We equip joiners and fitters who work on building sites and in small workshops, and who now carry a trestle, a clamping table and a saw stand separately.
We need one portable folding workbench that replaces all three.

1. Volume is 5,000 a year. Factory cost should be no more than €150.
2. The work surface is at least 850 × 600 mm.
3. Working height adjusts from 820 mm or lower to 980 mm or higher, in steps of 50 mm or less.
4. Folded, it slides into our van racks, whose bays are 1,100 × 850 × 110 mm. Loose accessories may travel separately.
5. It weighs at most 25 kg, can be carried in one hand, and does not swing open on the way.
6. It carries 100 kg anywhere on the surface, also on a 100 mm square, at any height. Nothing may stay bent at 1.5 times that.
7. Fully raised, with 100 kg in the middle, it withstands a 300 N push at the top edge, lengthways or crossways. Free shake at the top is at most 5 mm.
8. It accepts the accessories that our customers own: stops and clamps for 20 mm holes on a 96 mm grid, and guide-rail clamps with a 12 × 6 mm foot, made for an 8 mm slot, on all four sides. Include four stops that hold both flat and round work.
9. It stands without rocking where the floor is up to 10 mm low under any one foot.
10. One person sets it up and folds it without tools. No step asks a finger or thumb for more than 30 N.
11. It keeps small screws within reach, and at least 12 hand tools with shanks up to 11 mm or blades up to 32 mm wide.
12. It lives in vans and workshops, with dust and damp air, but is not left out in rain.

The designer's answer:

**What the loads come to**

The overload is 100 kg × 9.81 × 1.5 = 1,470 N. In mid-surface it bends the board. Over a corner, one leg carries all of it, about 1,500 N with its share of the table.

The 300 N push puts 75 N on each foot. Lengthways, at full height, that is 75 N × 0.92 m = 69 Nm about a leg's pivot. With 100 kg in the middle, legs that lean out by 4 degrees add 300 N × 0.064 m = 19 Nm, which makes 88 Nm. The overload over a corner asks more if the feet's grip gives no help: 1,500 N × 0.064 m = 96 Nm.

**Two leg frames in 73 mm**

The 110 mm bay decides the layout. Each end gets a frame of two legs and a crossbar. If one frame nested inside the other, its legs would stand at most 480 mm apart instead of 580, and the table would tip sooner. I stack them instead: the left pivots lie 30 mm above the right ones, so the left frame folds first and the right one lies beneath it.

The legs are 50 × 25 mm tube with the 25 mm side in the stack. Turned the other way, two legs, the board and the bearers would need 135 mm. Below the 20 mm board come bearers of 15.4 mm, a leg of 25, a gap of 5, a leg of 25, and 2.5 mm to the rail's lower edge. The price is four differently drilled outer legs and two lengths of inner leg.

**Holding the legs open**

A lock at the hinge would act about 20 mm from the pivot: 96 Nm gives 4.8 kN, and 0.1 mm of play there becomes 4.6 mm at the foot. A diagonal brace acts at 112 mm on the right legs and 135 mm on the left. The worst force is a pull of 96 / 0.112 = about 860 N, and 0.1 mm becomes 0.8 mm.

The brace is S355 strip, 22 × 3 mm. The 300 N push also presses on the braces at one end, with (69 − 19) / 0.112 = about 450 N. Over 258 mm the strip buckles at about 1,500 N; at 2 mm thick it would go at about 460 N, which leaves no margin. Pulled, the strip left beside its notch sees about 225 MPa, against 355.

The notch tapers 6 degrees a side and wedges on a steel stud in the leg. A sprung acetal slider drives a 10 degree wedge over the stud's head and keeps 1.2 mm of travel for wear. Its spring gives 1.05 N/mm × 15 mm = 16 N when pulled back. Two disc springs at the brace's pivot hold it up when stowed.

**Pivots that do not squeeze the tubes**

The leg's 1,500 N and the brace's pull, 460 N of it vertical and 720 N level, add up to 2,100 N on the pivot. An 8 mm bolt held only by the rail would carry that at 45 mm, or about 1,900 MPa. A 3 mm steel bracket on the leg's other side supports its far end and brings that down to about 330 MPa. Class 8.8 allows 640, but the model does not name the bolt's class yet; it must. The bolt's shoulder seats on the bracket, so the nut clamps steel and the leg keeps 0.5 mm of play on either side.

A moulded spacer fills the gap to the rail and stops the leg one degree past its working angle. The brace then draws the leg back and takes the load.

**Height**

Four steps of 40 mm along the leaning legs give 159.6 mm, just short of the span from 820 to 980 mm. Five steps, starting at 800, leave room at both ends. The inner legs are 40 × 20 × 1.5 mm tube, set by bought 8 mm snap buttons. A whole corner load presses on the inner leg's wall with 1,500 / (8 × 1.5) = 125 MPa, against about 170 for 6063-T6. At full height the tubes still overlap by 206 mm, guided by a collar below and a plug above.

Crossways, the push puts 75 N × 0.95 m = 71 Nm on the crossbar's end if pivots and feet give no help. The 30 × 20 × 2 mm bar then sees 50 MPa, against about 65 for weld-softened 6063.

**One rail section for all four sides**

The frame needs a ledge for the board, a clamp groove, and a recess that hides bolt heads. One extrusion gives all three, and one die serves all four sides: 15.5 km a year. The same section in steel would add 7 kg and pass 25 kg. Welded mitres would need a jig and finishing, so the rails are sawn square and riveted to glass-filled nylon corners. One corner fits all four places.

**The board**

Cost chooses 20 mm sealed MDF over birch plywood. It is routed from above in one set-up: 51 holes of 20 mm, diagonal clamp slots, and two trays 7 mm deep. It is screwed from below, so a worn one can be changed. Two zinc-plated steel channels under its middle share the load and carry the two handles. They cannot be deeper, because the folded left legs lie 0.1 mm below them.

**Feet, stops and tools**

Four adjustable feet would cure a low spot under any of them. One costs less, so three feet are plain soft mouldings and the fourth has a red wheel on an M8 thread.

The four nylon stops have 19.7 mm pegs and upright V-notches for round work. A pierced steel panel on each leg frame holds tools. It lies within the legs' depth apart from 1.5 mm of sheet and its rivet heads.

**Making 5,000 a year**

- Legs and crossbars: stock tube, sawn and drilled in jigs from one datum. Outer legs and crossbars are TIG welded, and all are then anodised. Plastics go on afterwards.
- Braces, brackets, bearers and panels: stamped, and bent where needed. Holes stay clear of bends.
- Plastic pieces: injection moulded, with draft and cored walls.
- Pivot bolts and brace pins: cold headed with rolled threads. Latch studs: turned from bar.
- Bought: rivets, screws, lock nuts, washers, spacers, disc springs and snap buttons.

**Order of assembly**

1. Weld and anodise the leg frames; rivet on the panels and fit the studs.
2. Put collar, plug, button and foot on each inner leg, push it in and snap the collar home.
3. Join rails, corners and bearers flat; rivet in the handles; fit the brackets.
4. Bolt in the leg frames with their spacers, then fit braces and latches.
5. Screw on the board and the transport clip; try every latch and height.

**Check against the brief**

1. Cost: not costed. Before release, prices for all pieces and the assembly time must be added up against €150. The shared rail die, identical corners, stock tube, MDF and single adjuster serve it.
2. Surface: met, 960 × 710 mm.
3. Height: met, 800 to 999.5 mm in steps of 39.9 mm.
4. Rack: met, 1,000 × 750 × 95 mm, measured over the levelling wheel. The stops lift out and travel separately.
5. Mass: met, at most 22.1 kg. Each handle has 110 × 44 mm of hand room, but next to the board the bearers narrow it to 86 mm. The clip that holds both frames shut is to be tested with jolts.
6. Load: to be tested. At 1,470 N on a 100 mm square I estimate 285 MPa in a bearer, against 355, and 12 to 13 MPa in the MDF beside a slot, against 18.
7. Push and shake: to be tested. The sums above hold, and crossways the push tips with 300 N × 1.0 m = 300 Nm against 122.1 kg × 9.81 × 0.29 m = 347 Nm, so the table stands; I estimate 3.6 mm of shake at full height.
8. Accessories: met for the 20 mm holes, though trays and slots take some grid places. Met for the clamps too: every rail has the 8 mm groove, with 13 × 6.8 mm inside for the 12 × 6 mm foot, but the last 50 mm at each corner hold no clamp. Four stops are included.
9. Floor: partly missed. The wheel reaches 11 mm below its sole, which cures a low spot under that foot or the one diagonally opposite. Under the other two, the user must shift the table. Before release, the other foot of the same leg frame must get a wheel and shoe too, which cures both places but gives back part of the saving in point 1. The model still has a wheel and shoe on one foot only.
10. Hand forces: to be tested. Buttons need 21 N, the clip about 15 N, and the sliders 16 N plus friction. No tools are needed.
11. Storage: met, two trays and 18 tool openings, eight of them 38 mm long. Tools must come out before folding.
12. Damp: to be tested. Rails and tubes are anodised, and steel is plated, phosphated or powder coated; MDF swells where its seal is cut, so the board must be sealed after routing, which the model does not specify yet. Slides and latches must also be tried with dust.

design.py (build123d, millimetres) builds the pieces and their assembly, and ends with product, the parts list, where each made piece names the folder of its shop programs. Its other words: bodies: what moves as one, the first standing still; joins: how the copies of a body hold; joints: a tree, each at 0 in the pose drawn; stops: copies that meet at the end of a range; springs: their two ends; order: each copy with the way it comes from, and how far; show: about six seconds of the product at work; limbs: a latch, tab or flap that bends as part of its piece; carries: the load of its use; yearly: how many are made in a year; spec: the ratings, loads, sizes and flows of such a product. Part 1 of 2:

FILE: design.py
"""Folding multifunction workbench: a perforated MDF top in an aluminium frame, on two folding, telescoping leg frames."""
from math import atan2, cos, degrees, radians, sin, sqrt, tan

from build123d import *


HEIGHT, LENGTH, WIDTH = 800, 1000, 750
UP, DOWN = (Align.CENTER, Align.CENTER, Align.MIN), (Align.CENTER, Align.CENTER, Align.MAX)
BOTH = (-1, 1)
DRAFT, RIB_DRAFT = 1, 0.5

# Top
TOP_L, TOP_W, TOP_T, TOP_CLIP, TOP_EDGE = 960, 710, 20, 30, 2
GRID, DOG_HOLE = 96, 20
GRID_ROWS = {3: (0, 1, 2, 3, 4), 2: (0, 1, 4), 1: (0, 1, 3, 4), 0: (0, 1, 2, 3), -1: (0, 1, 3, 4), -2: (0, 1, 2, 4), -3: (0, 1, 2, 3, 4)}
CLAMP_SLOT_W, CLAMP_SLOTS = 20, [(196, 120), (320, 110)]  # x and length, on the diagonal through the hole next to the middle one
BOLT_SLOT_W, BOLT_SLOTS = 7, [(248, 251, 72, 0), (150, 186, 68, 0), (201, 219, 62, -45), (176, -235, 18, 0)]  # x, y, length, angle
BOLT_HOLES = [(164, 221, 11), (164, -219, 11), (179, -40, 9)]  # x, y, diameter
SUNK_HOLE, SUNK_D, SUNK_DEPTH = 9, 16, 10  # counterbored, for bench machines
TRAY_X, TRAY_L, TRAY_W, TRAY_DEPTH, TRAY_CLIP, TRAY_R = 381, 122, 132, 7, 18, 7
PILOT, PILOT_DEPTH, TOP_SCREW_IN, TOP_SCREW_X, TOP_SCREW_Y = 3, 16, 33, (-350, 0, 350), (-150, 150)

# Rail section: u runs inward from the outer face, v up from the lower edge
RAIL_H, RAIL_W, RAIL_WALL, RAIL_Z = 80, 40, 1.6, 707
WEB, DECK, LEDGE = 8.4, 19.5, HEIGHT - TOP_T - RAIL_Z
T_MID, T_MOUTH, T_ROOM = 66.5, 8, 13  # T-groove for guide-rail clamps with a 12 x 6 foot
BIN_GROOVE, BIN_DEPTH, RIB_V, SKIRT_V, LIP = (3, 7), 5, 55, 7, 2
CORNER, SPIGOT, CORNER_CLIP, CORNER_R, CORNER_WALL, CORNER_RIVET = 50, 28, 16, 4, 2.5, 16
RAIL_X, RAIL_Y = LENGTH / 2 - RAIL_W, WIDTH / 2 - RAIL_W  # inner faces of the frame
MID_Z, PIVOT_X, PIVOT_STEP = 737, 437.5, 15  # the left pivots lie above the middle and the right ones below, so the legs stack
PIVOT_HEAD, PIVOT_PLAY = (14, 4.4, 5), 0.5  # head across, high, and its key
PIN_D, END_L, PIVOT_END, BRACE_END = 8, 12, (6, 1), (5, 0.8)  # pivot bolts and brace pins, and the thread and pitch behind their shoulders
SCREW_HOLE, M5_HOLE, END_HOLE, M8_HOLE, RIVET_HOLE, SMALL_RIVET_HOLE, ACCESS = 4.5, 5.5, 6.2, 8.4, 4.9, 4.1, 11
PIVOT_HOLE, RAIL_PIVOT_HOLE, CLOSE_HOLE, SLEEVE_HOLE = 8.1, 8.2, 10.1, 12.2  # close holes keep the braced legs from shaking
BRACKET_T, BRACKET_L, BRACKET_H, BRACKET_FOOT, BRACKET_Y, BRACKET_PITCH = 3, 36, 56, 27, 248, 18
RAIL_SLEEVE = (6.4, 12, 30)  # bore, outside, length; it reaches from the web to the bracket and takes the screw's pull
BRACE_SLEEVE, BRACE_WASHER = (5, 10, 40), (5.5, 18, 2)  # a threaded spacer, screwed to the web, and the washer on which the brace turns
BEARER_X, BEARER_W, BEARER_H, BEARER_T, BEARER_TAB, BEARER_RIVET = 58, 30, 15.4, 1.5, 38, 28
HANDLE_Y, HANDLE_ROOM, HANDLE_GRIP, HANDLE_FOOT, HANDLE_WALL = 225, (110, 44), (24, 22), 48, 3  # room for the hand and section of the grip
HANDLE_RIVET, HANDLE_PITCH = 9.4, 30  # below the top, and apart

# Legs: stations are measured down the leg from its pivot
LEG_Y, SPLAY, TUBE_R = 290, 4, 2
OVERSWING = 1  # the opened leg stops so far past its splay; the brace's notch draws it back and takes the load
OUTER, INNER, BAR = (25, 50), (20, 40), (20, 30)
WELDED_WALL, INNER_WALL, TUBE_FILLET = 2, 1.5, 0.5  # outer legs and crossbars, inner legs, and the radius in their bores
LEG_HEAD, LEG_END, BAR_AT = 12, 624, 560
CRADLE_R, CRADLE_HALF, CRADLE_L, SPACER_D, SPACER_T = 18.5, 16, 19, 15, 3  # the leg's head turns in the spacer's cradle, which the corner's spigot backs
CAP_T, CAP_DEEP, SOFT_WALL, SOFT_TIGHT, SOFT_RIB = 2, 7.5, 2.4, 0.3, 0.5  # a soft spigot and its ribs stand so far beyond the tube's bore
EAR_AT = {-1: 210, 1: 204}  # the panel's rivets, left and right
BUTTON_BELOW_EAR, BUTTON_D, BUTTON_STAND, STEP, STEPS = 28, 8, 6.3, 40, 5  # the button's straight shank passes right through the outer tube's wall
BUTTON_SEAT, BUTTON_HOLE = BUTTON_D + 0.2, BUTTON_D + 0.5  # a snap button's holes in the inner and the outer tube
STROKE, OVERRUN = STEP * STEPS, 1  # the stops lie beyond the first and last hole, so the button carries the load
COLLAR_H, COLLAR_FLOOR, COLLAR_WALL, SLIDE_PLAY, SPIGOT_PLAY = 20, 4, 2.4, 0.15, 0.1
BARB_AT, BARB_HOLE, BARB_W, BARB = 10, 8, 5, 0.6
PLUG_CAP, PLUG_SPIGOT, EAR_RIVET = 4, 13, 5
PLUG_BELOW_EAR = EAR_RIVET / 2 + OVERRUN + PLUG_CAP
FOOT_L, FOOT_W, FOOT_H, FOOT_R, FOOT_SPIGOT = 74, 27, 18, 14, 14
FOOT_WALL, SHOE_WALL = 6, 3  # the tube's end stands on the soft foot's walls and ribs all round
WHEEL_D, WHEEL_H, WHEEL_TOP, WHEEL_GRIPS, WHEEL_SKIN = 34, 10, 4.1, 10, 4
NUT_AF, NUT_H, LEVEL_BOLT, LEVEL_PITCH, LEVEL_TURNS = 13, 6.8, 45, 1.25, 10  # M8
CATCH_Y, CATCH_HOLE, VENT = 141, 11, 4
CLIP_T, CLIP_W, CLIP_L, CLIP_BASE, CLIP_SCREWS, CLIP_BARB = 3, 56, 70, 28, (12, 20), 3.3  # a pull of about 15 N on its tab frees it
CLIP_TAB, CLIP_TAB_W = (23, 44), 22  # how far its finger tab lies out and down, and its width

# Tool panel: x runs down the leg from its rivets
PANEL_T, PANEL_TOP, PANEL_BOTTOM, PANEL_HALF, EAR_HALF, EAR_BOTTOM, PANEL_R, EAR_HOLE = 1.5, -18, 80, 278, 313, 20, 10, 5.2
SHELF_W, SHELF_HALF, TOOL_AT, TOOL_W = 26, 263.5, 14, 13
TOOL_HOLES = [(0, 13), *[(s * y, length) for y, length in ((52, 38), (110, 13), (164, 38), (221, 20)) for s in BOTH]]

# Brace and latch: x runs along the brace from its pivot, y toward its notched edge
BRACE_X, BRACE_L, BRACE_W, BRACE_T = 230, 270, 22, 3
BRACE_HOLE = PIN_D + 0.2  # a punched and plated eye that turns on its pin
BRACE_Y = WIDTH / 2 - WEB - RAIL_WALL - BRACE_SLEEVE[2] - BRACE_WASHER[2] - BRACE_T / 2
STUD_D, STUD_NECK, STUD_HEAD, STUD_HEAD_T, STUD_PLAY, STUD_LEAD = 10, 6, 9, 3, 0.5, 0.5  # the brace lies in the stud's neck
STUD_THREAD, STUD_PILOT = (5, 11), (4.2, 14)  # M5 in its end; diameter and depth
NOTCH_X, NOTCH_Y, NOTCH_TAPER, FUNNEL_Y, FUNNEL = 258, 1, 6, 5, 35  # the notch wedges on the neck, and its mouth is a funnel
WEDGE, RAMP, OVERLAP, TAKE_UP = 10, 52, 3.3, 1.2  # the slider's bolt: its two angles, how far it passes the stud's middle, and its travel left for wear
SLIDER_L, SLIDER_W, SLIDER_T, SLIDER_HORN, SLIDER_SCREW, SLIDER_SLOT, SLIDER_TRAVEL = 60, 27.4, 2.5, 17.5, 217, (6.4, 27), 9
SLIDER_OFF, SLIDER_PLAY, FINGER_T, GUIDE_BUSH, SLIDER_THREAD, WASHER_T = 4.4, 0.1, 3, 7, 3, 1.6
WINDOW_X, WINDOW_W, TONGUE_W, SPRING_D, SPRING_WIRE, SPRING_L, SPRING_FREE = 221, 10, 3.6, 9, 0.8, 24, 30
DISC, DISC_FREE, DISC_GAP = (8.2, 16, 0.6), 1.05, 1.6  # two discs DIN 2093 B in this gap press with 330 N, so a stowed brace stays up
BRACE_PIN, PIN_HEAD, PIN_SOCKET = BRACE_T + DISC_GAP, (17, 2, 0.4), (4, 3)  # the pin's shoulder sets the gap; head and socket across and deep, and the head's chamfer

# Dog
DOG, DOG_H, DOG_STEP, DOG_SLOPE, DOG_V, DOG_WALL, DOG_BORE = 40, 28, 17, (5, 12), 7, 2.5, 19
PEG_D, PEG_L = DOG_HOLE - 0.3, 18
DOG_PLACES = [(-3, 1), (-3, -1), (1, 1), (1, -1)]


def pivot_z(end):
    """Height of the leg pivots at the left (-1) or right (1) end."""
    return MID_Z - end * PIVOT_STEP


BRACE_Z = pivot_z(1)


def stud_at(end):
    """Station at which the brace's notch meets the middle of the open leg."""
    dx, dz, a = PIVOT_X - BRACE_X, pivot_z(end) - BRACE_Z, radians(SPLAY)
    return dz * cos(a) - dx * sin(a) + sqrt(NOTCH_X**2 + NOTCH_Y**2 - (dx * cos(a) + dz * sin(a)) ** 2)


def brace_slope(end):
    """Angle of the latched brace below the horizontal."""
    d, a = stud_at(end), radians(SPLAY)
    return degrees(atan2(BRACE_Z - pivot_z(end) + d * cos(a), PIVOT_X + d * sin(a) - BRACE_X) + atan2(NOTCH_Y, NOTCH_X))


def foot_at(end):
    """Station of the inner leg's lower end."""
    return round(pivot_z(end) / cos(radians(SPLAY)) - FOOT_H, 1)


def inner_length(end):
    return foot_at(end) - EAR_AT[end] - PLUG_BELOW_EAR


def outline(corners):
    """Adds a face to the sketch from corners (x, y) or (x, y, radius)."""
    with BuildLine(mode=Mode.PRIVATE) as line:
        FilletPolyline([c[:2] for c in corners], radius=[c[2] if len(c) > 2 else 0 for c in corners], close=True)
    make_face(line.edges())


def mirrored(half):
    """Corners of an outline that is symmetric about the x axis."""
    return [*half, *[(x, -y, *r) for x, y, *r in reversed(half)]]


def diagonal(half):
    """Corners of an outline that is symmetric about the diagonal x = y."""
    return [*half, *[(y, x, *r) for x, y, *r in reversed(half) if x != y]]


def drill(holes):
    """Cuts holes (mouth, direction, diameter, depth) in the part."""
    for at, along, d, depth in holes:
        with Locations(Plane(at, z_dir=along)):
            Cylinder(d / 2, depth, align=UP, mode=Mode.SUBTRACT)


def bent_strip(middle, t):
    """Adds to the sketch the section of a sheet that is bent with an inside radius of one thickness."""
    with BuildLine(mode=Mode.PRIVATE) as line:
        FilletPolyline(middle, radius=1.5 * t)
    trace(line.edges(), line_width=t)


# ---------------------------------------------------------------- top

DOG_HOLES = sorted({(s * i * GRID, j * GRID) for j, row in GRID_ROWS.items() for i in row for s in BOTH})
SUNK_HOLES = [(s * GRID, t * GRID / 2) for s in BOTH for t in BOTH]
TOP_SLOTS = [(s * x, t * (x - GRID), length, CLAMP_SLOT_W, 45 * s * t) for x, length in CLAMP_SLOTS for s in BOTH for t in BOTH]
TOP_SLOTS += [(s * x, y, length, BOLT_SLOT_W, s * angle) for x, y, length, angle in BOLT_SLOTS for s in BOTH]
TOP_OUTLINE = mirrored([(TOP_L / 2, TOP_W / 2 - TOP_CLIP, 5), (TOP_L / 2 - TOP_CLIP, TOP_W / 2, 5), (TOP_CLIP - TOP_L / 2, TOP_W / 2, 5), (-TOP_L / 2, TOP_W / 2 - TOP_CLIP, 5)])
TRAY = mirrored([(TRAY_L / 2, TRAY_W / 2, TRAY_R), (TRAY_CLIP - TRAY_L / 2, TRAY_W / 2, TRAY_R), (-TRAY_L / 2, TRAY_W / 2 - TRAY_CLIP, TRAY_R)])
CLIP_X = PIVOT_X - BAR_AT + BAR[1] / 2 + 0.5  # just clear of the folded right crossbar
FRAME_SCREWS = [(x, s * (WIDTH / 2 - TOP_SCREW_IN)) for x in TOP_SCREW_X for s in BOTH] + [(s * (LENGTH / 2 - TOP_SCREW_IN), y) for y in TOP_SCREW_Y for s in BOTH]
CLIP_HOLES = [(CLIP_X + CLIP_SCREWS[0], s * CLIP_SCREWS[1] - CATCH_Y) for s in BOTH]
TOP_PILOTS = [((x, y, -TOP_T), (0, 0, 1), PILOT, PILOT_DEPTH) for x, y in FRAME_SCREWS + CLIP_HOLES]


def make_top():
    with BuildPart() as top:
        with BuildSketch():
            outline(TOP_OUTLINE)
        extrude(amount=-TOP_T)
        fillet(top.edges().group_by(Axis.Z)[-1], TOP_EDGE)
        with BuildSketch():
            with Locations(DOG_HOLES):
                Circle(DOG_HOLE / 2)
            for x, y, length, width, angle in TOP_SLOTS:
                with Locations((x, y)):
                    SlotOverall(length, width, rotation=angle)
            for x, y, d in BOLT_HOLES:
                with Locations((x, y), (-x, y)):
                    Circle(d / 2)
        extrude(amount=-TOP_T, mode=Mode.SUBTRACT)
        with Locations(SUNK_HOLES):
            CounterBoreHole(SUNK_HOLE / 2, SUNK_D / 2, SUNK_DEPTH)
        with BuildSketch(*[Rot(0, 0, turn) * Pos(TRAY_X, 0) for turn in (0, 180)]):
            outline(TRAY)
        extrude(amount=-TRAY_DEPTH, mode=Mode.SUBTRACT)
        drill(TOP_PILOTS)
    return top.part


# ---------------------------------------------------------------- frame

T_TOP, T_FLOOR, VOID = T_MID + T_ROOM / 2, T_MID - T_ROOM / 2, WEB + RAIL_WALL
RAIL_OUTLINE = [
    (0, 0), (RAIL_W, 0), (RAIL_W, LEDGE), (DECK, LEDGE), (DECK, RAIL_H),
    (BIN_GROOVE[1], RAIL_H), (BIN_GROOVE[1], RAIL_H - BIN_DEPTH), (BIN_GROOVE[0], RAIL_H - BIN_DEPTH), (BIN_GROOVE[0], RAIL_H), (0, RAIL_H),
    (0, T_MID + T_MOUTH / 2), (RAIL_WALL, T_MID + T_MOUTH / 2), (RAIL_WALL, T_TOP), (WEB, T_TOP),
    (WEB, T_FLOOR), (RAIL_WALL, T_FLOOR), (RAIL_WALL, T_MID - T_MOUTH / 2), (0, T_MID - T_MOUTH / 2),
    (0, RIB_V), (LIP, RIB_V), (LIP, T_FLOOR - LIP), (WEB, T_FLOOR - LIP), (WEB, LIP), (LIP, LIP), (LIP, SKIRT_V), (0, SKIRT_V)]
RAIL_HOLLOW = [
    (VOID, RAIL_WALL), (RAIL_W - RAIL_WALL, RAIL_WALL), (RAIL_W - RAIL_WALL, LEDGE - RAIL_WALL),
    (DECK - RAIL_WALL, LEDGE - RAIL_WALL), (DECK - RAIL_WALL, RAIL_H - RAIL_WALL), (VOID, RAIL_H - RAIL_WALL)]
RAIL_R, ONE_WALL = 0.5, 5  # the die's corner radius; how deep a drill goes for one wall


def rail_section():
    with BuildSketch() as section:
        Polygon(RAIL_OUTLINE, align=None)
        Polygon(RAIL_HOLLOW, align=None, mode=Mode.SUBTRACT)
        fillet(section.vertices(), RAIL_R)
    return section.sketch


def rail_holes(length, screws):
    """Holes that all rails have: corner rivets, and the top's screws with a way in for the driver."""
    holes = [((s * (length / 2 - CORNER_RIVET), WEB, MID_Z - RAIL_Z), (0, 1, 0), RIVET_HOLE, ONE_WALL) for s in BOTH]
    holes += [((x, TOP_SCREW_IN, LEDGE), (0, 0, -1), SCREW_HOLE, ONE_WALL) for x in screws]
    return holes + [((x, TOP_SCREW_IN - 1, 0), (0, 0, 1), ACCESS, ONE_WALL) for x in screws]


def long_rail_holes(hand):
    """hand is 1 for the front rail and -1 for the back rail, its mirror image."""
    holes = rail_holes(LENGTH - 2 * CORNER, TOP_SCREW_X)
    for s in BOTH:
        holes += [((s * PIVOT_X, WEB, pivot_z(s * hand) - RAIL_Z), (0, 1, 0), RAIL_PIVOT_HOLE, RAIL_W),
                  ((s * BRACE_X, WEB, BRACE_Z - RAIL_Z), (0, 1, 0), M5_HOLE, ONE_WALL),
                  ((s * BRACE_X, RAIL_W, BRACE_Z - RAIL_Z), (0, -1, 0), CLOSE_HOLE, ONE_WALL),
                  ((s * BEARER_X, RAIL_W, LEDGE - BEARER_RIVET), (0, -1, 0), RIVET_HOLE, ONE_WALL)]
    return holes


END_RAIL_HOLES = rail_holes(WIDTH - 2 * CORNER, TOP_SCREW_Y) + [
    ((s * BRACKET_Y, u, MID_Z - RAIL_Z + t * BRACKET_PITCH / 2), (0, way, 0), d, ONE_WALL)
    for u, way, d in ((WEB, 1, M5_HOLE), (RAIL_W, -1, SLEEVE_HOLE)) for s in BOTH for t in BOTH]


def make_rail(length, holes):
    with BuildPart() as rail:
        extrude(Plane.YZ * rail_section(), amount=length / 2, both=True)
        drill(holes)
    return rail.part


def make_front_rail():
    return make_rail(LENGTH - 2 * CORNER, long_rail_holes(1))


def make_back_rail():
    return make_rail(LENGTH - 2 * CORNER, long_rail_holes(-1))


def make_end_rail():
    return make_rail(WIDTH - 2 * CORNER, END_RAIL_HOLES)


SPIGOT_V, SPIGOT_TOP, SPIGOT_END, SPIGOT_IN = RAIL_WALL + 0.6, LEDGE - RAIL_WALL - 0.6, CORNER + SPIGOT, RAIL_W - RAIL_WALL - 0.4
CORNER_HOLES = [((CORNER + CORNER_RIVET, VOID, MID_Z - RAIL_Z), (0, 1, 0), RIVET_HOLE, ONE_WALL),
                *[((LENGTH / 2 - PIVOT_X, VOID, pivot_z(end) - RAIL_Z), (0, 1, 0), M8_HOLE, RAIL_W - VOID) for end in BOTH]]
CORNER_HOLES += [((y, x, z), (1, 0, 0), d, depth) for (x, y, z), _, d, depth in CORNER_HOLES]


def make_corner():
    """Origin at the frame's outer corner."""
    w, skin, reach = CORNER_WALL, WEB + CORNER_WALL, DECK - 0.2
    with BuildPart() as corner:
        with BuildSketch(Plane.XY.offset(SPIGOT_V)):
            outline(diagonal([(0, 0), (SPIGOT_END, 0), (SPIGOT_END, SPIGOT_IN), (CORNER - 4, SPIGOT_IN)]))
        extrude(amount=SPIGOT_TOP - SPIGOT_V, taper=RIB_DRAFT)
        with BuildSketch():
            outline(diagonal([(VOID, VOID, CORNER_R - RAIL_WALL), (SPIGOT_END, VOID), (SPIGOT_END, SPIGOT_END)]))
        extrude(amount=RAIL_H, mode=Mode.INTERSECT)
        with BuildSketch():
            outline(diagonal([(WEB, WEB, CORNER_R), (CORNER, WEB), (CORNER, skin)]))
        extrude(amount=LEDGE)
        for v, h in ((0, SKIRT_V), (T_FLOOR - 4, 4)):  # ribs; clamp feet enter the T-groove above the upper one
            with BuildSketch(Plane.XY.offset(v)):
                outline(diagonal([(CORNER_CLIP, 0, 4), (CORNER, 0), (CORNER, skin)]))
            extrude(amount=h)
        with BuildSketch(Plane.XY.offset(SPIGOT_TOP)):
            outline(diagonal([(WEB, WEB, CORNER_R), (CORNER, WEB), (CORNER, reach)]))
        extrude(amount=LEDGE - SPIGOT_TOP)
        with BuildSketch(Plane.XY.offset(LEDGE)):
            outline(diagonal([(CORNER_CLIP, 0, 4), (CORNER, 0), (CORNER, reach)]))
        extrude(amount=RAIL_H - LEDGE, taper=DRAFT)
        with BuildSketch(Plane.XY.offset(RAIL_H)):  # dish and well on top
            outline(diagonal([(CORNER_CLIP + 1, w, 2), (CORNER - w, w, 1), (CORNER - w, reach - 1, 1)]))
        extrude(amount=LEDGE + w - RAIL_H, taper=DRAFT, mode=Mode.SUBTRACT)
        with BuildSketch(Plane.XY.offset(LEDGE + w)):
            outline(diagonal([(skin, skin, CORNER_R - w), (CORNER - w - 0.5, skin, 1), (CORNER - w - 0.5, reach - 1.3, 1)]))
        extrude(amount=SPIGOT_TOP - LEDGE - w, taper=DRAFT, mode=Mode.SUBTRACT)
        with BuildSketch():  # cored from below
            outline(diagonal([(skin, skin, CORNER_R - w), (CORNER - 6, skin), (CORNER - 2, VOID + w), (SPIGOT_END - w, VOID + w, 1), (SPIGOT_END - w, SPIGOT_IN - w, 1), (CORNER - 5, SPIGOT_IN - w)]))
        extrude(amount=SPIGOT_TOP - w, taper=RIB_DRAFT, mode=Mode.SUBTRACT)
        with BuildSketch():
            groove = [(CORNER_CLIP + 1, w), (CORNER - w, w), (CORNER - w, WEB), (CORNER_CLIP - 4.5, WEB)]
            outline(groove)
            outline([(y, x) for x, y in reversed(groove)])
        extrude(amount=SKIRT_V - w, taper=DRAFT, mode=Mode.SUBTRACT)
        drill(CORNER_HOLES)
    return corner.part


BRACKET_HOLES = [(RAIL_X - PIVOT_X, s * PIVOT_STEP) for s in BOTH]  # one for each end of the table
CHEEK_Y = LEG_Y - OUTER[1] / 2 - WASHER_T - PIVOT_PLAY


def make_pivot_bracket():
    t = BRACKET_T
    with BuildPart() as bracket:
        with BuildSketch(Plane.XZ):
            bent_strip([(BRACKET_L, t / 2), (t / 2, t / 2), (t / 2, BRACKET_FOOT)], t)
        extrude(amount=BRACKET_H / 2, both=True)
        fillet(bracket.edges().filter_by(Axis.Z).group_by(Axis.X)[-1] + bracket.edges().filter_by(Axis.X).group_by(Axis.Z)[-1], 2 * t)
        drill([((x, y, 0), (0, 0, 1), END_HOLE, t) for x, y in BRACKET_HOLES])
        drill([((0, s * BRACKET_PITCH / 2, CHEEK_Y - BRACKET_Y), (1, 0, 0), M5_HOLE, t) for s in BOTH])
    return bracket.part


SPACER_L, SPACER_BACK = RAIL_Y - LEG_Y - OUTER[1] / 2 - PIVOT_PLAY, RAIL_X - PIVOT_X

def make_leg_spacer():
    """Sits on the pivot bolt with its back on the end rail."""
    a, t = radians(SPLAY + OVERSWING), SPACER_T
    face, lean = OUTER[0] / 2 / cos(a), CRADLE_HALF * tan(a)
    back = [(SPACER_BACK + 1, 0, CRADLE_R), (CRADLE_R - 1, CRADLE_HALF - t, 1), (SPACER_BACK, CRADLE_HALF - t, 0.8), (SPACER_BACK, CRADLE_HALF, 0.8)]
    back = [(x, -y, r) for x, y, r in back[:0:-1]] + back
    with BuildPart() as spacer:
        with BuildSketch():
            outline([*back, (face, CRADLE_HALF, 3), (-SPACER_D / 2 - 1, SPACER_D / 2 - 1, 6), (-SPACER_D / 2 - 1, 1 - SPACER_D / 2, 6), (face, -CRADLE_HALF, 3)])
        extrude(amount=t, taper=DRAFT)
        with BuildSketch():
            outline([*back, (face + lean, CRADLE_HALF), (face, 0), (face + lean, -CRADLE_HALF)])
            Circle(CRADLE_R, mode=Mode.SUBTRACT)
        extrude(amount=-CRADLE_L, taper=RIB_DRAFT)
        with BuildSketch():
            Circle(SPACER_D / 2)
        extrude(amount=SPACER_L, taper=DRAFT)
        with BuildSketch(Plane.XY.offset(SPACER_L)):
            Circle(RAIL_PIVOT_HOLE / 2)
        extrude(amount=-SPACER_L, taper=-RIB_DRAFT, mode=Mode.SUBTRACT)
    return spacer.part


BEARER_FLANGE, BEARER_TAB_W = RAIL_Y - 8, BEARER_W - 4 * BEARER_T - 2
HANDLE_RIVETS = [side * HANDLE_Y + s * HANDLE_PITCH / 2 for side in BOTH for s in BOTH]


def make_bearer():
    """Steel channel under the top, with a tab at each end; it lies on its back here."""
    t = BEARER_T
    with BuildPart() as bearer:
        with BuildSketch(Plane.XZ):
            x = (BEARER_W - t) / 2
            bent_strip([(-x, BEARER_H), (-x, t / 2), (x, t / 2), (x, BEARER_H)], t)
        extrude(amount=BEARER_FLANGE, both=True)
        with BuildSketch(Plane.YZ):
            y = RAIL_Y - t / 2
            bent_strip([(-y, BEARER_TAB), (-y, t / 2), (y, t / 2), (y, BEARER_TAB)], t)
        extrude(amount=BEARER_TAB_W / 2, both=True)
        fillet(bearer.edges().filter_by(Axis.Y).group_by(Axis.Z)[-1], 2 * t)
        drill([((0, s * RAIL_Y, BEARER_RIVET), (0, -s, 0), RIVET_HOLE, t) for s in BOTH])
        drill([((-BEARER_W / 2, y, HANDLE_RIVET), (1, 0, 0), SMALL_RIVET_HOLE, t) for y in HANDLE_RIVETS])
    return bearer.part


HANDLE_HALF, HANDLE_TOP = BEARER_X + BEARER_W / 2 - BEARER_T, 2 * BEARER_T
HANDLE_HOLES = [((s * HANDLE_HALF, t * HANDLE_PITCH / 2, -HANDLE_RIVET), (-s, 0, 0), SMALL_RIVET_HOLE, ONE_WALL) for s in BOTH for t in BOTH]


def handle_body(inset):
    """The handle's outside, or the room that lies a wall's thickness inside it; z = 0 is the underside of the top."""
    x, foot, grip, low = HANDLE_HALF - inset, HANDLE_FOOT / 2 - inset, HANDLE_GRIP[0] / 2 - inset, inset - HANDLE_ROOM[1] - HANDLE_GRIP[1]
    seat = x - 0.05 * inset
    with BuildPart() as body:
        with BuildSketch(Plane.YZ):
            half = [(foot, -HANDLE_TOP), (foot - 0.3, -BEARER_H - 2, 8 - inset), (grip, 4 - HANDLE_ROOM[1], 6 + inset), (grip - 0.5, low, 9 - inset)]
            outline([*half, *[(-y, *rest) for y, *rest in reversed(half)]])
        extrude(amount=x, both=True)
        with BuildSketch(Plane.XZ):
            half = [(x, -HANDLE_TOP), (seat, -BEARER_H), (x - 1, low - 1, 16 - inset)]
            outline([*half, *[(-u, *rest) for u, *rest in reversed(half)]])
        extrude(amount=foot + 1, both=True, mode=Mode.INTERSECT)
    return body.part


def hand_room(deep):
    with BuildPart() as room:
        with BuildSketch(Plane.XZ.shift_origin((0, 0, -deep))):
            Polygon((HANDLE_ROOM[0] / 2, 0), (HANDLE_ROOM[0] / 2 + 0.02 * deep, deep), (-HANDLE_ROOM[0] / 2 - 0.02 * deep, deep), (-HANDLE_ROOM[0] / 2, 0), align=None)
        extrude(amount=HANDLE_FOOT, both=True)
    return room.part


def make_handle():
    """Carrying handle inside the frame, at the balance of the folded table."""
    with BuildPart() as handle:
        add(handle_body(0))
        add(handle_body(HANDLE_WALL), mode=Mode.SUBTRACT)
        add(hand_room(HANDLE_ROOM[1]), mode=Mode.SUBTRACT)
        fillet(handle.edges().filter_by(Axis.X).filter_by_position(Axis.Z, -HANDLE_ROOM[1] - 0.1, -HANDLE_ROOM[1] + 0.1), 0.4 * HANDLE_WALL)
        drill(HANDLE_HOLES)
    return handle.part


CLIP_CATCH = BRACE_Z + 4 - (HEIGHT - TOP_T)


def make_transport_clip():
    """Hangs under the top; its barb snaps into the hole of the folded right crossbar, and a finger behind its tab pulls it free."""
    t, (out, down) = CLIP_T, CLIP_TAB
    arm = [(0, 0), (0, -CLIP_L, 1), (t, -CLIP_L, 1), (t, -t, 2), (CLIP_BASE, -t, 1), (CLIP_BASE, 0)]
    tab = [(1, -down), (1, -down - t), (out - t, -down - t, 3), (out, -CLIP_L, 1), (out + t, -CLIP_L, 1), (out - 0.3, -down, 6)]
    barb = [(1, CLIP_CATCH), (-CLIP_BARB, CLIP_CATCH), (-CLIP_BARB, CLIP_CATCH - 0.8), (1, CLIP_CATCH - 9)]
    with BuildPart() as clip:
        for corners, width in ((arm, CLIP_W), (tab, CLIP_TAB_W), (barb, 6)):
            with BuildSketch(Plane.XZ):
                outline(corners)
            extrude(amount=width / 2, both=True, taper=RIB_DRAFT)
        drill([((CLIP_SCREWS[0], s * CLIP_SCREWS[1], 0), (0, 0, -1), SCREW_HOLE, CLIP_T) for s in BOTH])
    return clip.part


# ---------------------------------------------------------------- legs (outer face toward -x)


def make_tube(size, wall, top, bottom, holes):
    with BuildPart() as tube:
        with BuildSketch(Plane.XY.offset(bottom)):
            RectangleRounded(*size, wall + TUBE_FILLET)
            offset(amount=-wall, mode=Mode.SUBTRACT)
        extrude(amount=top - bottom)
        drill(holes)
    return tube.part


def outer_leg_holes(end, side):
    """The latch stud passes the outer wall and is screwed to the inner one, so front (-1) and back (1) legs are handed."""
    x, y, out = OUTER[0] / 2, OUTER[1] / 2, -end * side
    return [((0, -y, 0), (0, 1, 0), PIVOT_HOLE, 2 * y + 3),
            ((0, out * y, -stud_at(end)), (0, -out, 0), CLOSE_HOLE, ONE_WALL + 1), ((0, -out * y, -stud_at(end)), (0, out, 0), M5_HOLE, ONE_WALL),
            ((-x, 0, -EAR_AT[end]), (1, 0, 0), EAR_HOLE, 2 * x + 3), ((-x, 0, BARB_AT - LEG_END), (1, 0, 0), BARB_HOLE, 2 * x + 3),
            *[((-x, 0, -EAR_AT[end] - BUTTON_BELOW_EAR - k * STEP), (1, 0, 0), BUTTON_HOLE, ONE_WALL) for k in range(STEPS + 1)]]


def make_front_left_leg():
    return make_tube(OUTER, WELDED_WALL, LEG_HEAD, -LEG_END, outer_leg_holes(-1, -1))


def make_back_left_leg():
    return make_tube(OUTER, WELDED_WALL, LEG_HEAD, -LEG_END, outer_leg_holes(-1, 1))


def make_front_right_leg():
    return make_tube(OUTER, WELDED_WALL, LEG_HEAD, -LEG_END, outer_leg_holes(1, -1))


def make_back_right_leg():
    return make_tube(OUTER, WELDED_WALL, LEG_HEAD, -LEG_END, outer_leg_holes(1, 1))


STOP_HEAD = 8.4
STOP_AT = LEG_END - STROKE - OVERRUN - STOP_HEAD / 2  # station of the rivet whose head meets the collar just past full height
SHOE_RIVET = 7.5  # either right leg can take the shoe's rivet
SHOE_HOLE = ((0, -INNER[1] / 2, SHOE_RIVET), (0, 1, 0), SMALL_RIVET_HOLE, ONE_WALL)


def inner_leg_holes(end):
    """The inner leg's origin is its lower end."""
    return [((-INNER[0] / 2, 0, foot_at(end) - EAR_AT[end] - BUTTON_BELOW_EAR), (1, 0, 0), BUTTON_SEAT, ONE_WALL),
            ((0, INNER[1] / 2, foot_at(end) - STOP_AT), (0, -1, 0), SMALL_RIVET_HOLE, ONE_WALL),
            ((-INNER[0] / 2, 0, inner_length(end) - BARB_AT), (1, 0, 0), BARB_HOLE, INNER[0] + 3), *([SHOE_HOLE] if end == 1 else [])]


def make_long_inner_leg():
    return make_tube(INNER, INNER_WALL, inner_length(-1), 0, inner_leg_holes(-1))


def make_short_inner_leg():
    return make_tube(INNER, INNER_WALL, inner_length(1), 0, inner_leg_holes(1))


BAR_HALF = LEG_Y - OUTER[1] / 2
BAR_VENTS = [((0, -BAR[1] / 2, s * (BAR_HALF - 20)), (0, 1, 0), VENT, ONE_WALL) for s in BOTH]  # for welding and the anodising bath
BAR_CATCH = [((0, BAR[1] / 2, -CATCH_Y), (0, -1, 0), CATCH_HOLE, ONE_WALL)]


def make_left_crossbar():
    return make_tube(BAR, WELDED_WALL, BAR_HALF, -BAR_HALF, BAR_VENTS)


def make_right_crossbar():
    return make_tube(BAR, WELDED_WALL, BAR_HALF, -BAR_HALF, BAR_VENTS + BAR_CATCH)


RELIEF = PANEL_TOP + 2 * PANEL_T + 2
PANEL_HALF_OUTLINE = [
    (PANEL_BOTTOM, PANEL_HALF, PANEL_R), (EAR_BOTTOM, PANEL_HALF, 6), (EAR_BOTTOM, EAR_HALF, PANEL_R), (PANEL_TOP, EAR_HALF, PANEL_R),
    (PANEL_TOP, SHELF_HALF + 2.5, 0.5), (RELIEF, SHELF_HALF + 2.5, 1), (RELIEF, SHELF_HALF, 1)]


def make_tool_panel():
    t = PANEL_T
    with BuildPart() as panel:
        with BuildSketch():
            outline(mirrored([*PANEL_HALF_OUTLINE, (PANEL_TOP + 2 * t, SHELF_HALF)]))
            with Locations((0, LEG_Y), (0, -LEG_Y)):
                Circle(EAR_HOLE / 2, mode=Mode.SUBTRACT)
        extrude(amount=t)
        with BuildSketch(Plane.XZ):
            bent_strip([(RELIEF + 1, t / 2), (PANEL_TOP + t / 2, t / 2), (PANEL_TOP + t / 2, SHELF_W)], t)
        extrude(amount=SHELF_HALF, both=True)
        fillet(panel.edges().filter_by(Axis.X).group_by(Axis.Z)[-1], 2 * t)
        with BuildSketch(Plane.YZ.offset(PANEL_TOP)):
            for y, length in TOOL_HOLES:
                with Locations((y, TOOL_AT)):
                    SlotOverall(length, TOOL_W) if length > TOOL_W else Circle(TOOL_W / 2)
        extrude(amount=t, mode=Mode.SUBTRACT)
    return panel.part


BORE, OUTER_BORE = [size - 2 * INNER_WALL for size in INNER], [size - 2 * WELDED_WALL for size in OUTER]
BARB_R, COLLAR_WINDOW, PLUG_WINDOW = BARB_HOLE / 2 - 0.3, OUTER[0] / 2 - 1.2, BORE[0] / 2 + 1.2
BARB_Z = BARB_AT - BARB_R


def barb_round():
    """The barbs' ledges follow the round holes in which they sit."""
    return Pos(0, 0, BARB_AT) * Cylinder(BARB_R, 2 * OUTER[0], rotation=(0, 90, 0), mode=Mode.PRIVATE)


def barb_windows(x):
    """The room under two barbs at +-x, which the mould reaches through the floor."""
    with BuildPart() as windows:
        with BuildSketch(Plane.XY.offset(BARB_Z + 1)):
            with Locations((x, 0), (-x, 0)):
                Rectangle(3, BARB_W)
        extrude(amount=-BARB_Z - 1 - COLLAR_FLOOR, taper=-DRAFT)
        add(barb_round(), mode=Mode.SUBTRACT)
    return windows.part


def barbs(tip, root):
    with BuildPart() as pair:
        with BuildSketch(Plane.XZ):
            Polygon((tip, BARB_Z), (root, BARB_Z), (root, BARB_Z + 6), (tip, BARB_Z + 1.6), align=None)
            mirror(about=Plane.YZ)
        extrude(amount=BARB_W / 2, both=True)
        add(barb_round(), mode=Mode.INTERSECT)
    return pair.part


def make_collar():
    """Origin at the outer leg's lower end."""
    x, y = OUTER[0] + 2 * SLIDE_PLAY, OUTER[1] + 2 * SLIDE_PLAY
    with BuildPart() as collar:
        with BuildSketch(Plane.XY.offset(COLLAR_H - COLLAR_FLOOR)):
            RectangleRounded(x + 2 * COLLAR_WALL, y + 2 * COLLAR_WALL, TUBE_R + COLLAR_WALL)
        extrude(amount=-COLLAR_H, taper=RIB_DRAFT)
        chamfer(collar.edges().group_by(Axis.Z)[0], 0.8)
        with BuildSketch(Plane.XY.offset(COLLAR_H - COLLAR_FLOOR)):
            RectangleRounded(x + SPIGOT_PLAY, y + SPIGOT_PLAY, TUBE_R)
        extrude(amount=COLLAR_FLOOR - COLLAR_H, taper=RIB_DRAFT, mode=Mode.SUBTRACT)
        with BuildSketch():
            RectangleRounded(INNER[0] + 2 * SLIDE_PLAY, INNER[1] + 2 * SLIDE_PLAY, TUBE_R)
        extrude(amount=-COLLAR_FLOOR, mode=Mode.SUBTRACT)
        add(barb_windows(COLLAR_WINDOW), mode=Mode.SUBTRACT)
        add(barbs(OUTER[0] / 2 - BARB, x / 2 + 0.5))
    return collar.part


def make_guide_plug():
    """Snaps into the inner leg, and its cap runs in the outer leg; it lies on its cap here."""
    with BuildPart() as plug:
        with BuildSketch():
            RectangleRounded(*[size - 2 * SLIDE_PLAY for size in OUTER_BORE], TUBE_R)
        extrude(amount=-PLUG_CAP, taper=DRAFT)
        with BuildSketch():
            RectangleRounded(BORE[0] - SPIGOT_PLAY, BORE[1] - SPIGOT_PLAY, 1.5)
        extrude(amount=PLUG_SPIGOT, taper=RIB_DRAFT)
        with BuildSketch(Plane.XY.offset(PLUG_SPIGOT)):
            RectangleRounded(BORE[0] - 3.6, BORE[1] - 3.6, 1)
        extrude(amount=-PLUG_SPIGOT - 1.5, taper=DRAFT, mode=Mode.SUBTRACT)
        with BuildSketch(Plane.XY.offset(PLUG_SPIGOT)):  # slits leave each barb on a springy arm
            with Locations([(0, s * (BARB_W / 2 + 1.2)) for s in BOTH]):
                Rectangle(INNER[0], 1.6)
        extrude(amount=-PLUG_SPIGOT, taper=DRAFT, mode=Mode.SUBTRACT)
        add(barb_windows(PLUG_WINDOW), mode=Mode.SUBTRACT)
        add(barbs(BORE[0] / 2 + BARB, BORE[0] / 2 - 0.5))
    return plug.part


SOLE = Plane((0, 0, -FOOT_H), x_dir=(cos(radians(SPLAY)), 0, sin(radians(SPLAY))), z_dir=(-sin(radians(SPLAY)), 0, cos(radians(SPLAY))))


def foot_body(inset):
    """The outside of a foot, or the room that lies a wall's thickness inside it."""
    with BuildPart() as body:
        with BuildSketch(Plane.XY.offset(-FOOT_H - 2)):
            Rectangle(FOOT_W - 2 * inset, FOOT_L - 2 * inset)
        extrude(amount=FOOT_H + 2 - inset, taper=2 * DRAFT)
        fillet(body.edges().filter_by(Axis.X).group_by(Axis.Z)[-1], FOOT_R - inset)
        fillet([e for e in body.edges() if abs(e.center().X) > 1 and e.center().Z > -FOOT_H - 1], 1.5 if inset == 0 else 1)
    return body.part


def foot_shell(wall, rib_y):
    """Foot and shoe alike: origin at the inner leg's lower end; cored from the sole, which is level on the leaning leg."""
    with BuildPart() as shell:
        add(foot_body(0))
        add(foot_body(wall), mode=Mode.SUBTRACT)
        with BuildSketch(Plane.XY.offset(-1)):
            with Locations((0, rib_y), (0, -rib_y)):
                Rectangle(FOOT_W - wall - 1, wall)
        extrude(amount=-FOOT_H - 1, taper=DRAFT)
        split(bisect_by=SOLE)
    return shell.part


def ribbed_spigot(bore, length):
    """Soft spigot with three ribs, on z = 0."""
    with BuildPart() as spigot:
        with BuildSketch():
            RectangleRounded(bore[0] + 2 * SOFT_TIGHT, bore[1] + 2 * SOFT_TIGHT, 1.5)
        extrude(amount=length)
        chamfer(spigot.edges().group_by(Axis.Z)[-1], 0.8)
        with BuildSketch(*[Plane.XY.offset(k * length / 4) for k in (1, 2, 3)]):
            RectangleRounded(bore[0] + 2 * SOFT_RIB, bore[1] + 2 * SOFT_RIB, 1.8)
        extrude(amount=0.12 * length)
    return spigot.part


def make_foot():
    with BuildPart() as foot:
        add(foot_shell(FOOT_WALL, (BORE[1] + INNER_WALL) / 2))
        add(ribbed_spigot(BORE, FOOT_SPIGOT))
        with BuildSketch(Plane.XY.offset(-FOOT_WALL)):
            RectangleRounded(*[size - 2 * SOFT_WALL - 0.6 for size in BORE], 1)
        extrude(amount=FOOT_SPIGOT + FOOT_WALL - SOFT_WALL, taper=DRAFT, mode=Mode.SUBTRACT)
    return foot.part


def make_leg_cap():
    """Plugs the outer leg's upper end."""
    with BuildPart() as cap:
        with BuildSketch():
            RectangleRounded(*OUTER, WELDED_WALL + TUBE_FILLET)
        extrude(amount=-CAP_T)
        fillet(cap.edges().group_by(Axis.Z)[0], 0.8 * CAP_T)
        add(ribbed_spigot(OUTER_BORE, CAP_DEEP))
        with BuildSketch(Plane.XY.offset(CAP_DEEP)):
            RectangleRounded(*[size - 2 * SOFT_WALL for size in OUTER_BORE], 1)
        extrude(amount=-CAP_DEEP, taper=DRAFT, mode=Mode.SUBTRACT)
    return cap.part


NUT_Z, WHEEL_ROOM = FOOT_SPIGOT - SHOE_WALL - NUT_H, WHEEL_D / 2 + 1
NUT_IN_SHOE = Location((0, 0, NUT_Z), 30)


def wheel_window():
    with BuildPart() as window:
        with BuildSketch(Plane.YZ):
            Polygon((-WHEEL_ROOM - 0.6, -FOOT_H - 2), (WHEEL_ROOM + 0.6, -FOOT_H - 2), (WHEEL_ROOM + 0.2, 0.1 - WHEEL_TOP), (-WHEEL_ROOM - 0.2, 0.1 - WHEEL_TOP), align=None)
        extrude(amount=FOOT_W / 2 + 2, both=True)
    return window.part


def make_shoe():
    """The foot with a window for the wheel, a moulded-in nut, and a spigot that is riveted in the inner leg."""
    with BuildPart() as shoe:
        add(foot_shell(SHOE_WALL, WHEEL_ROOM + SHOE_WALL / 2))
        with BuildSketch():
            RectangleRounded(BORE[0] - SPIGOT_PLAY, BORE[1] - SPIGOT_PLAY, 1.5)
        extrude(amount=FOOT_SPIGOT, taper=RIB_DRAFT)
        add(wheel_window(), mode=Mode.SUBTRACT)
        with BuildSketch(Plane.XY.offset(NUT_Z)):
            RegularPolygon(NUT_AF / 2, 6, major_radius=False, rotation=30)
        extrude(amount=NUT_H, mode=Mode.SUBTRACT)
        with BuildSketch(Plane.XY.offset(-SHOE_WALL)):
            Circle(NUT_AF / 2 - 1)
        extrude(amount=NUT_Z + SHOE_WALL, taper=DRAFT, mode=Mode.SUBTRACT)
        with BuildSketch(*[Location((0, 0, -SHOE_WALL), turn) for turn in (0, 180)]):
            outline([(-6, 6.2, 0.5), (0, 9.6), (6, 6.2, 0.5), (6, 16, 1), (-6, 16, 1)])
        extrude(amount=FOOT_SPIGOT, taper=DRAFT, mode=Mode.SUBTRACT)
        drill([((0, 0, FOOT_SPIGOT), (0, 0, -1), 9, SHOE_WALL)])
        with BuildSketch(Plane.XZ.offset(INNER[1] / 2)):
            with Locations((0, SHOE_RIVET)):
                Circle(SMALL_RIVET_HOLE / 2)
        extrude(amount=-ONE_WALL, mode=Mode.SUBTRACT)
    return shoe.part


def make_level_bolt():
    """ISO 4017 M8, head up."""
    with BuildPart() as bolt:
        with BuildSketch():
            RegularPolygon(NUT_AF / 2, 6, major_radius=False)
        extrude(amount=5.3)
        Cylinder(4, LEVEL_BOLT, align=DOWN)
    return bolt.part


BOLT_IN_WHEEL = Pos(0, 0, -WHEEL_SKIN) * Rot(180, 0, 0)


def make_levelling_wheel():
    """Moulded over the bolt's head; the pad under it takes over from the shoe's sole."""
    r = WHEEL_D / 2
    with BuildPart() as wheel:
        with BuildSketch(Plane.XZ):
            outline([(0, 0), (0, -WHEEL_H - 2.5), (r - 7, -WHEEL_H - 2.5, 3), (r - 0.3, -WHEEL_H, 1), (r, 0), (r - 3, 0), (r - 3.2, 2 - WHEEL_H, 1), (r - 7.3, -WHEEL_H, 1), (r - 7.5, 0)])
        revolve(axis=Axis.Z)
        with Locations((0, 0, -WHEEL_H - 2)), PolarLocations(r + 2, WHEEL_GRIPS):
            Cone(3.5, 3.2, WHEEL_H + 2, align=UP, mode=Mode.SUBTRACT)
        add(BOLT_IN_WHEEL * make_level_bolt(), mode=Mode.SUBTRACT)
    return wheel.part


# ---------------------------------------------------------------- brace and latch

FINGER_X, SLIDER_X = WINDOW_X + SPRING_L, BRACE_L - SLIDER_L


def notch_flank(way):
    """Corners of the notch from its mouth to its floor, on the side toward the brace's tip (1) or its pivot (-1)."""
    a, floor = radians(NOTCH_TAPER), NOTCH_Y - STUD_NECK / 2 - 0.6
    upper, lower = [STUD_NECK / 2 / cos(a) + (y - NOTCH_Y) * tan(a) for y in (FUNNEL_Y, floor)]
    mouth = upper + (BRACE_W / 2 - FUNNEL_Y) * tan(radians(FUNNEL))
    return [(NOTCH_X + way * mouth, BRACE_W / 2, 2), (NOTCH_X + way * upper, FUNNEL_Y, 3), (NOTCH_X + way * lower, floor, 2.5)]


BRACE_OUTLINE = [(-BRACE_W / 2, -BRACE_W / 2, 10), (BRACE_L, -BRACE_W / 2, 6), (BRACE_L, BRACE_W / 2, 2.5), *notch_flank(1), *notch_flank(-1)[::-1], (-BRACE_W / 2, BRACE_W / 2, 10)]
BRACE_WINDOW = mirrored([  # its tongue carries the spring and stops the slider
    (FINGER_X + FINGER_T + TAKE_UP + 0.2, WINDOW_W / 2, 1.5), (WINDOW_X, WINDOW_W / 2, 0.5), (WINDOW_X, TONGUE_W / 2, 1), (FINGER_X - SLIDER_TRAVEL - 0.1, TONGUE_W / 2, 1)])

def make_brace():
    with BuildPart() as brace:
        with BuildSketch():
            outline(BRACE_OUTLINE)
            Circle(BRACE_HOLE / 2, mode=Mode.SUBTRACT)
            with Locations((SLIDER_SCREW, 0)):
                Circle(SLIDER_THREAD / 2, mode=Mode.SUBTRACT)
        extrude(amount=BRACE_T / 2, both=True)
        with BuildSketch():
            outline(BRACE_WINDOW)
        extrude(amount=BRACE_T / 2, both=True, mode=Mode.SUBTRACT)
    return brace.part


def wedge(x):
    """Where the slider's bolt lies over the head of the seated stud."""
    return x, NOTCH_Y + STUD_HEAD / 2 / cos(radians(WEDGE)) + (x - NOTCH_X) * tan(radians(WEDGE))


BOLT_TIP = NOTCH_X + OVERLAP, wedge(NOTCH_X + OVERLAP)[1] + 1
HORN_X = BOLT_TIP[0] - (SLIDER_HORN - BOLT_TIP[1]) / tan(radians(RAMP))
SLIDER_DEEP = SLIDER_OFF + BRACE_T + 1.5


def make_slider():
    """An open-backed cover on the brace; z = 0 is the underside of its plate. It has a bolt on either side, so it fits all four braces."""
    inside, half, heel = BRACE_W / 2 + SLIDER_PLAY, SLIDER_W / 2, NOTCH_X - STUD_HEAD / 2
    horn = [(HORN_X, SLIDER_HORN), (HORN_X - 1.5, SLIDER_HORN), (HORN_X - 4, half)]
    with BuildPart() as slider:
        with BuildSketch():
            outline(mirrored([(BRACE_L, half + 1, 1), (BRACE_L - 8, half, 8), *horn, (SLIDER_X, half, 1.5)]))
        extrude(amount=SLIDER_T, taper=DRAFT)
        with BuildSketch():  # side walls
            outline([(SLIDER_X, inside), (heel - 2, inside), (heel - 2, half), (SLIDER_X, half, 1.5)])
            mirror(about=Plane.XZ)
        extrude(amount=-SLIDER_DEEP, taper=RIB_DRAFT)
        with BuildSketch():  # bolts: the stud pushes the slider back by the ramp, and the wedge then drives it home in the notch
            outline([wedge(heel), wedge(BOLT_TIP[0]), BOLT_TIP, *horn, (HORN_X - 4, inside + 1), (heel + 1, inside + 1, 1), (NOTCH_X, BOLT_TIP[1] + 0.6, 0.6), (heel, BOLT_TIP[1])])
            mirror(about=Plane.XZ)
        extrude(amount=SLIDER_PLAY - SLIDER_OFF, taper=RIB_DRAFT)
        with BuildSketch():  # runners on the brace
            with Locations([((SLIDER_X + FINGER_X + 4) / 2, s * (WINDOW_W / 2 + 2)) for s in BOTH]):
                Rectangle(FINGER_X + 4 - SLIDER_X, 1.6)
        extrude(amount=SLIDER_PLAY - SLIDER_OFF, taper=DRAFT)
        with BuildSketch():  # finger that the spring presses on
            with Locations((FINGER_X + FINGER_T / 2, 0)):
                Rectangle(FINGER_T, WINDOW_W - 1)
        extrude(amount=-SLIDER_DEEP, taper=RIB_DRAFT)
        for x, h in ((NOTCH_X - 12, 3), (NOTCH_X - 7, 2), (NOTCH_X - 2, 1.5), (BRACE_L - 2.2, 2.5)):  # grip ribs and thumb lip
            with BuildSketch(Plane.XY.offset(SLIDER_T)):
                with Locations((x, 0)):
                    RectangleRounded(2.4, SLIDER_W - 2, 1)
            extrude(amount=h, taper=10)
        with BuildSketch():
            with Locations((SLIDER_SCREW - TAKE_UP + (SLIDER_SLOT[1] - SLIDER_SLOT[0]) / 2, 0)):
                SlotOverall(SLIDER_SLOT[1], SLIDER_SLOT[0])
        extrude(amount=SLIDER_T, mode=Mode.SUBTRACT)
    return slider.part


STUD_Y = LEG_Y - OUTER_BORE[1] / 2  # the stud's end seats on the leg's inner wall
STUD_BODY, STUD_GROOVE = BRACE_Y - BRACE_T / 2 - STUD_PLAY - STUD_Y, BRACE_T + 2 * STUD_PLAY
STUD_L, PIVOT_BODY = STUD_BODY + STUD_GROOVE + STUD_HEAD_T, WIDTH / 2 - WEB - CHEEK_Y


def make_latch_stud():
    """Stands on its tapped end; chamfers lead the brace into the neck."""
    r, neck, head, c, under = STUD_D / 2, STUD_NECK / 2, STUD_HEAD / 2, STUD_LEAD, STUD_L - STUD_HEAD_T
    with BuildPart() as stud:
        with BuildSketch(Plane.XZ):
            Polygon((0, 0), (r, 0), (r, STUD_BODY - c), (r - c, STUD_BODY), (neck, STUD_BODY), (neck, under), (head - c, under), (head, under + c),
                    (head, STUD_L - c), (head - c, STUD_L), (0, STUD_L), align=None)
        revolve(axis=Axis.Z)
        drill([((0, 0, 0), (0, 0, 1), *hole) for hole in (STUD_THREAD, STUD_PILOT)])
    return stud.part


def neck(d, pitch):
    """Diameter and length of the blank that stays plain between a shoulder and its rolled thread."""
    return d - 0.65 * pitch, 1.5 * pitch


def with_threaded_end(body, length, thread):
    """A shoulder and a thinner end: the thread clamps steel, and no hollow section."""
    d, plain = neck(*thread)
    with BuildPart() as bolt:
        add(body)
        with Locations((0, 0, -length)):
            Cylinder(d / 2, plain, align=DOWN)
        with Locations((0, 0, -length - plain)):
            Cylinder(thread[0] / 2, END_L - plain, align=DOWN)
    return bolt.part


def make_pivot_bolt():
    return with_threaded_end(make_dome_screw(PIN_D, PIVOT_BODY, *PIVOT_HEAD), PIVOT_BODY, PIVOT_END)


def make_brace_pin():
    with BuildPart() as pin:
        Cylinder(PIN_D / 2, BRACE_PIN, align=DOWN)
        Cylinder(PIN_HEAD[0] / 2, PIN_HEAD[1], align=UP)
        chamfer(pin.edges().group_by(Axis.Z)[-1], PIN_HEAD[2])
        with BuildSketch(Plane.XY.offset(PIN_HEAD[1])):
            RegularPolygon(PIN_SOCKET[0] / 2, 6, major_radius=False)
        extrude(amount=-PIN_SOCKET[1], mode=Mode.SUBTRACT)
    return with_threaded_end(pin.part, BRACE_PIN, BRACE_END)


def make_ring(bore, d, length):
    """Washers, spacers and the room that a coil spring takes."""
    with BuildPart() as ring:
        Cylinder(d / 2, length, align=UP)
        Hole(bore / 2)
    return ring.part


def make_latch_spring():
    return make_ring(SPRING_D - 2 * SPRING_WIRE, SPRING_D, SPRING_L)


# ---------------------------------------------------------------- dog


def dog_block(inset):
    """The dog's outside, or the room that lies a wall's thickness inside it; its low face looks along +x."""
    a, v = DOG / 2 - inset, DOG_V + 0.4 * inset
    with BuildPart() as block:
        with BuildSketch():
            outline([(a, -a, 1.5), (a, -v), (a - v, 0), (a, v), (a, a, 1.5), (-a, a, 1.5), (-a, v), (v - a, 0), (-a, -v), (-a, -a, 1.5)])
        extrude(amount=DOG_H - inset, taper=DRAFT)
        with BuildSketch(Plane.XZ):
            with Locations((-0.6 * inset, -inset)):
                Polygon((DOG_SLOPE[0], DOG_H), (DOG_SLOPE[1], DOG_STEP), (DOG, DOG_STEP), (DOG, DOG_H), align=None)
        extrude(amount=DOG, both=True, mode=Mode.SUBTRACT)
    return block.part


def make_dog():
    r, lean = DOG_BORE / 2, DOG_H * tan(radians(DRAFT))
    with BuildPart() as dog:
        add(dog_block(0))
        add(dog_block(DOG_WALL), mode=Mode.SUBTRACT)
        with BuildPart(mode=Mode.ADD):
            Cone(r + DOG_WALL - lean, r + DOG_WALL, DOG_H, align=UP)
            add(dog_block(0), mode=Mode.INTERSECT)
        with Locations((0, 0, DOG_WALL)):
            Cone(r - lean, r, DOG_H - DOG_WALL, align=UP, mode=Mode.SUBTRACT)
        with BuildSketch(Plane.XZ):
            outline([(PEG_D / 2, 0), (PEG_D / 2 - 2.7, 0), (PEG_D / 2 - 2.4, -PEG_L), (PEG_D / 2 - 1, -PEG_L), (PEG_D / 2 - 0.15, 1 - PEG_L)])
        revolve(axis=Axis.Z)
    return dog.part


# ---------------------------------------------------------------- bought parts


def make_dome_screw(d, length, head, k, key):
    """Button or pan head with a socket."""
    with BuildPart() as screw:
        with BuildSketch(Plane.XZ):
            with BuildLine():
                Polyline((0.2 * head, k), (0, k), (0, -length), (d / 2, -length), (d / 2, 0), (head / 2, 0), (head / 2, 0.15 * k))
                RadiusArc((head / 2, 0.15 * k), (0.2 * head, k), -0.55 * head)
            make_face()
        revolve(axis=Axis.Z)
        with BuildSketch(Plane.XY.offset(k)):
            RegularPolygon(key / 2, 6, major_radius=False)
        extrude(amount=-0.6 * k, mode=Mode.SUBTRACT)
    return screw.part


def make_nut(d, flats, h, insert=0):
    with BuildPart() as nut:
        with BuildSketch():
            RegularPolygon(flats / 2, 6, major_radius=False)
        extrude(amount=h)
        Cylinder(0.46 * flats, h + insert, align=UP)
        Hole(d / 2)
    return nut.part


def make_disc_spring():
    """Unloaded; it hangs from its inner edge."""
    bore, outside, t = DISC
    with BuildPart() as disc:
        with BuildSketch(Plane.XZ):
            Polygon((bore / 2, 0), (bore / 2, -t), (outside / 2, -DISC_FREE), (outside / 2, t - DISC_FREE), align=None)
        revolve(axis=Axis.Z)
    return disc.part
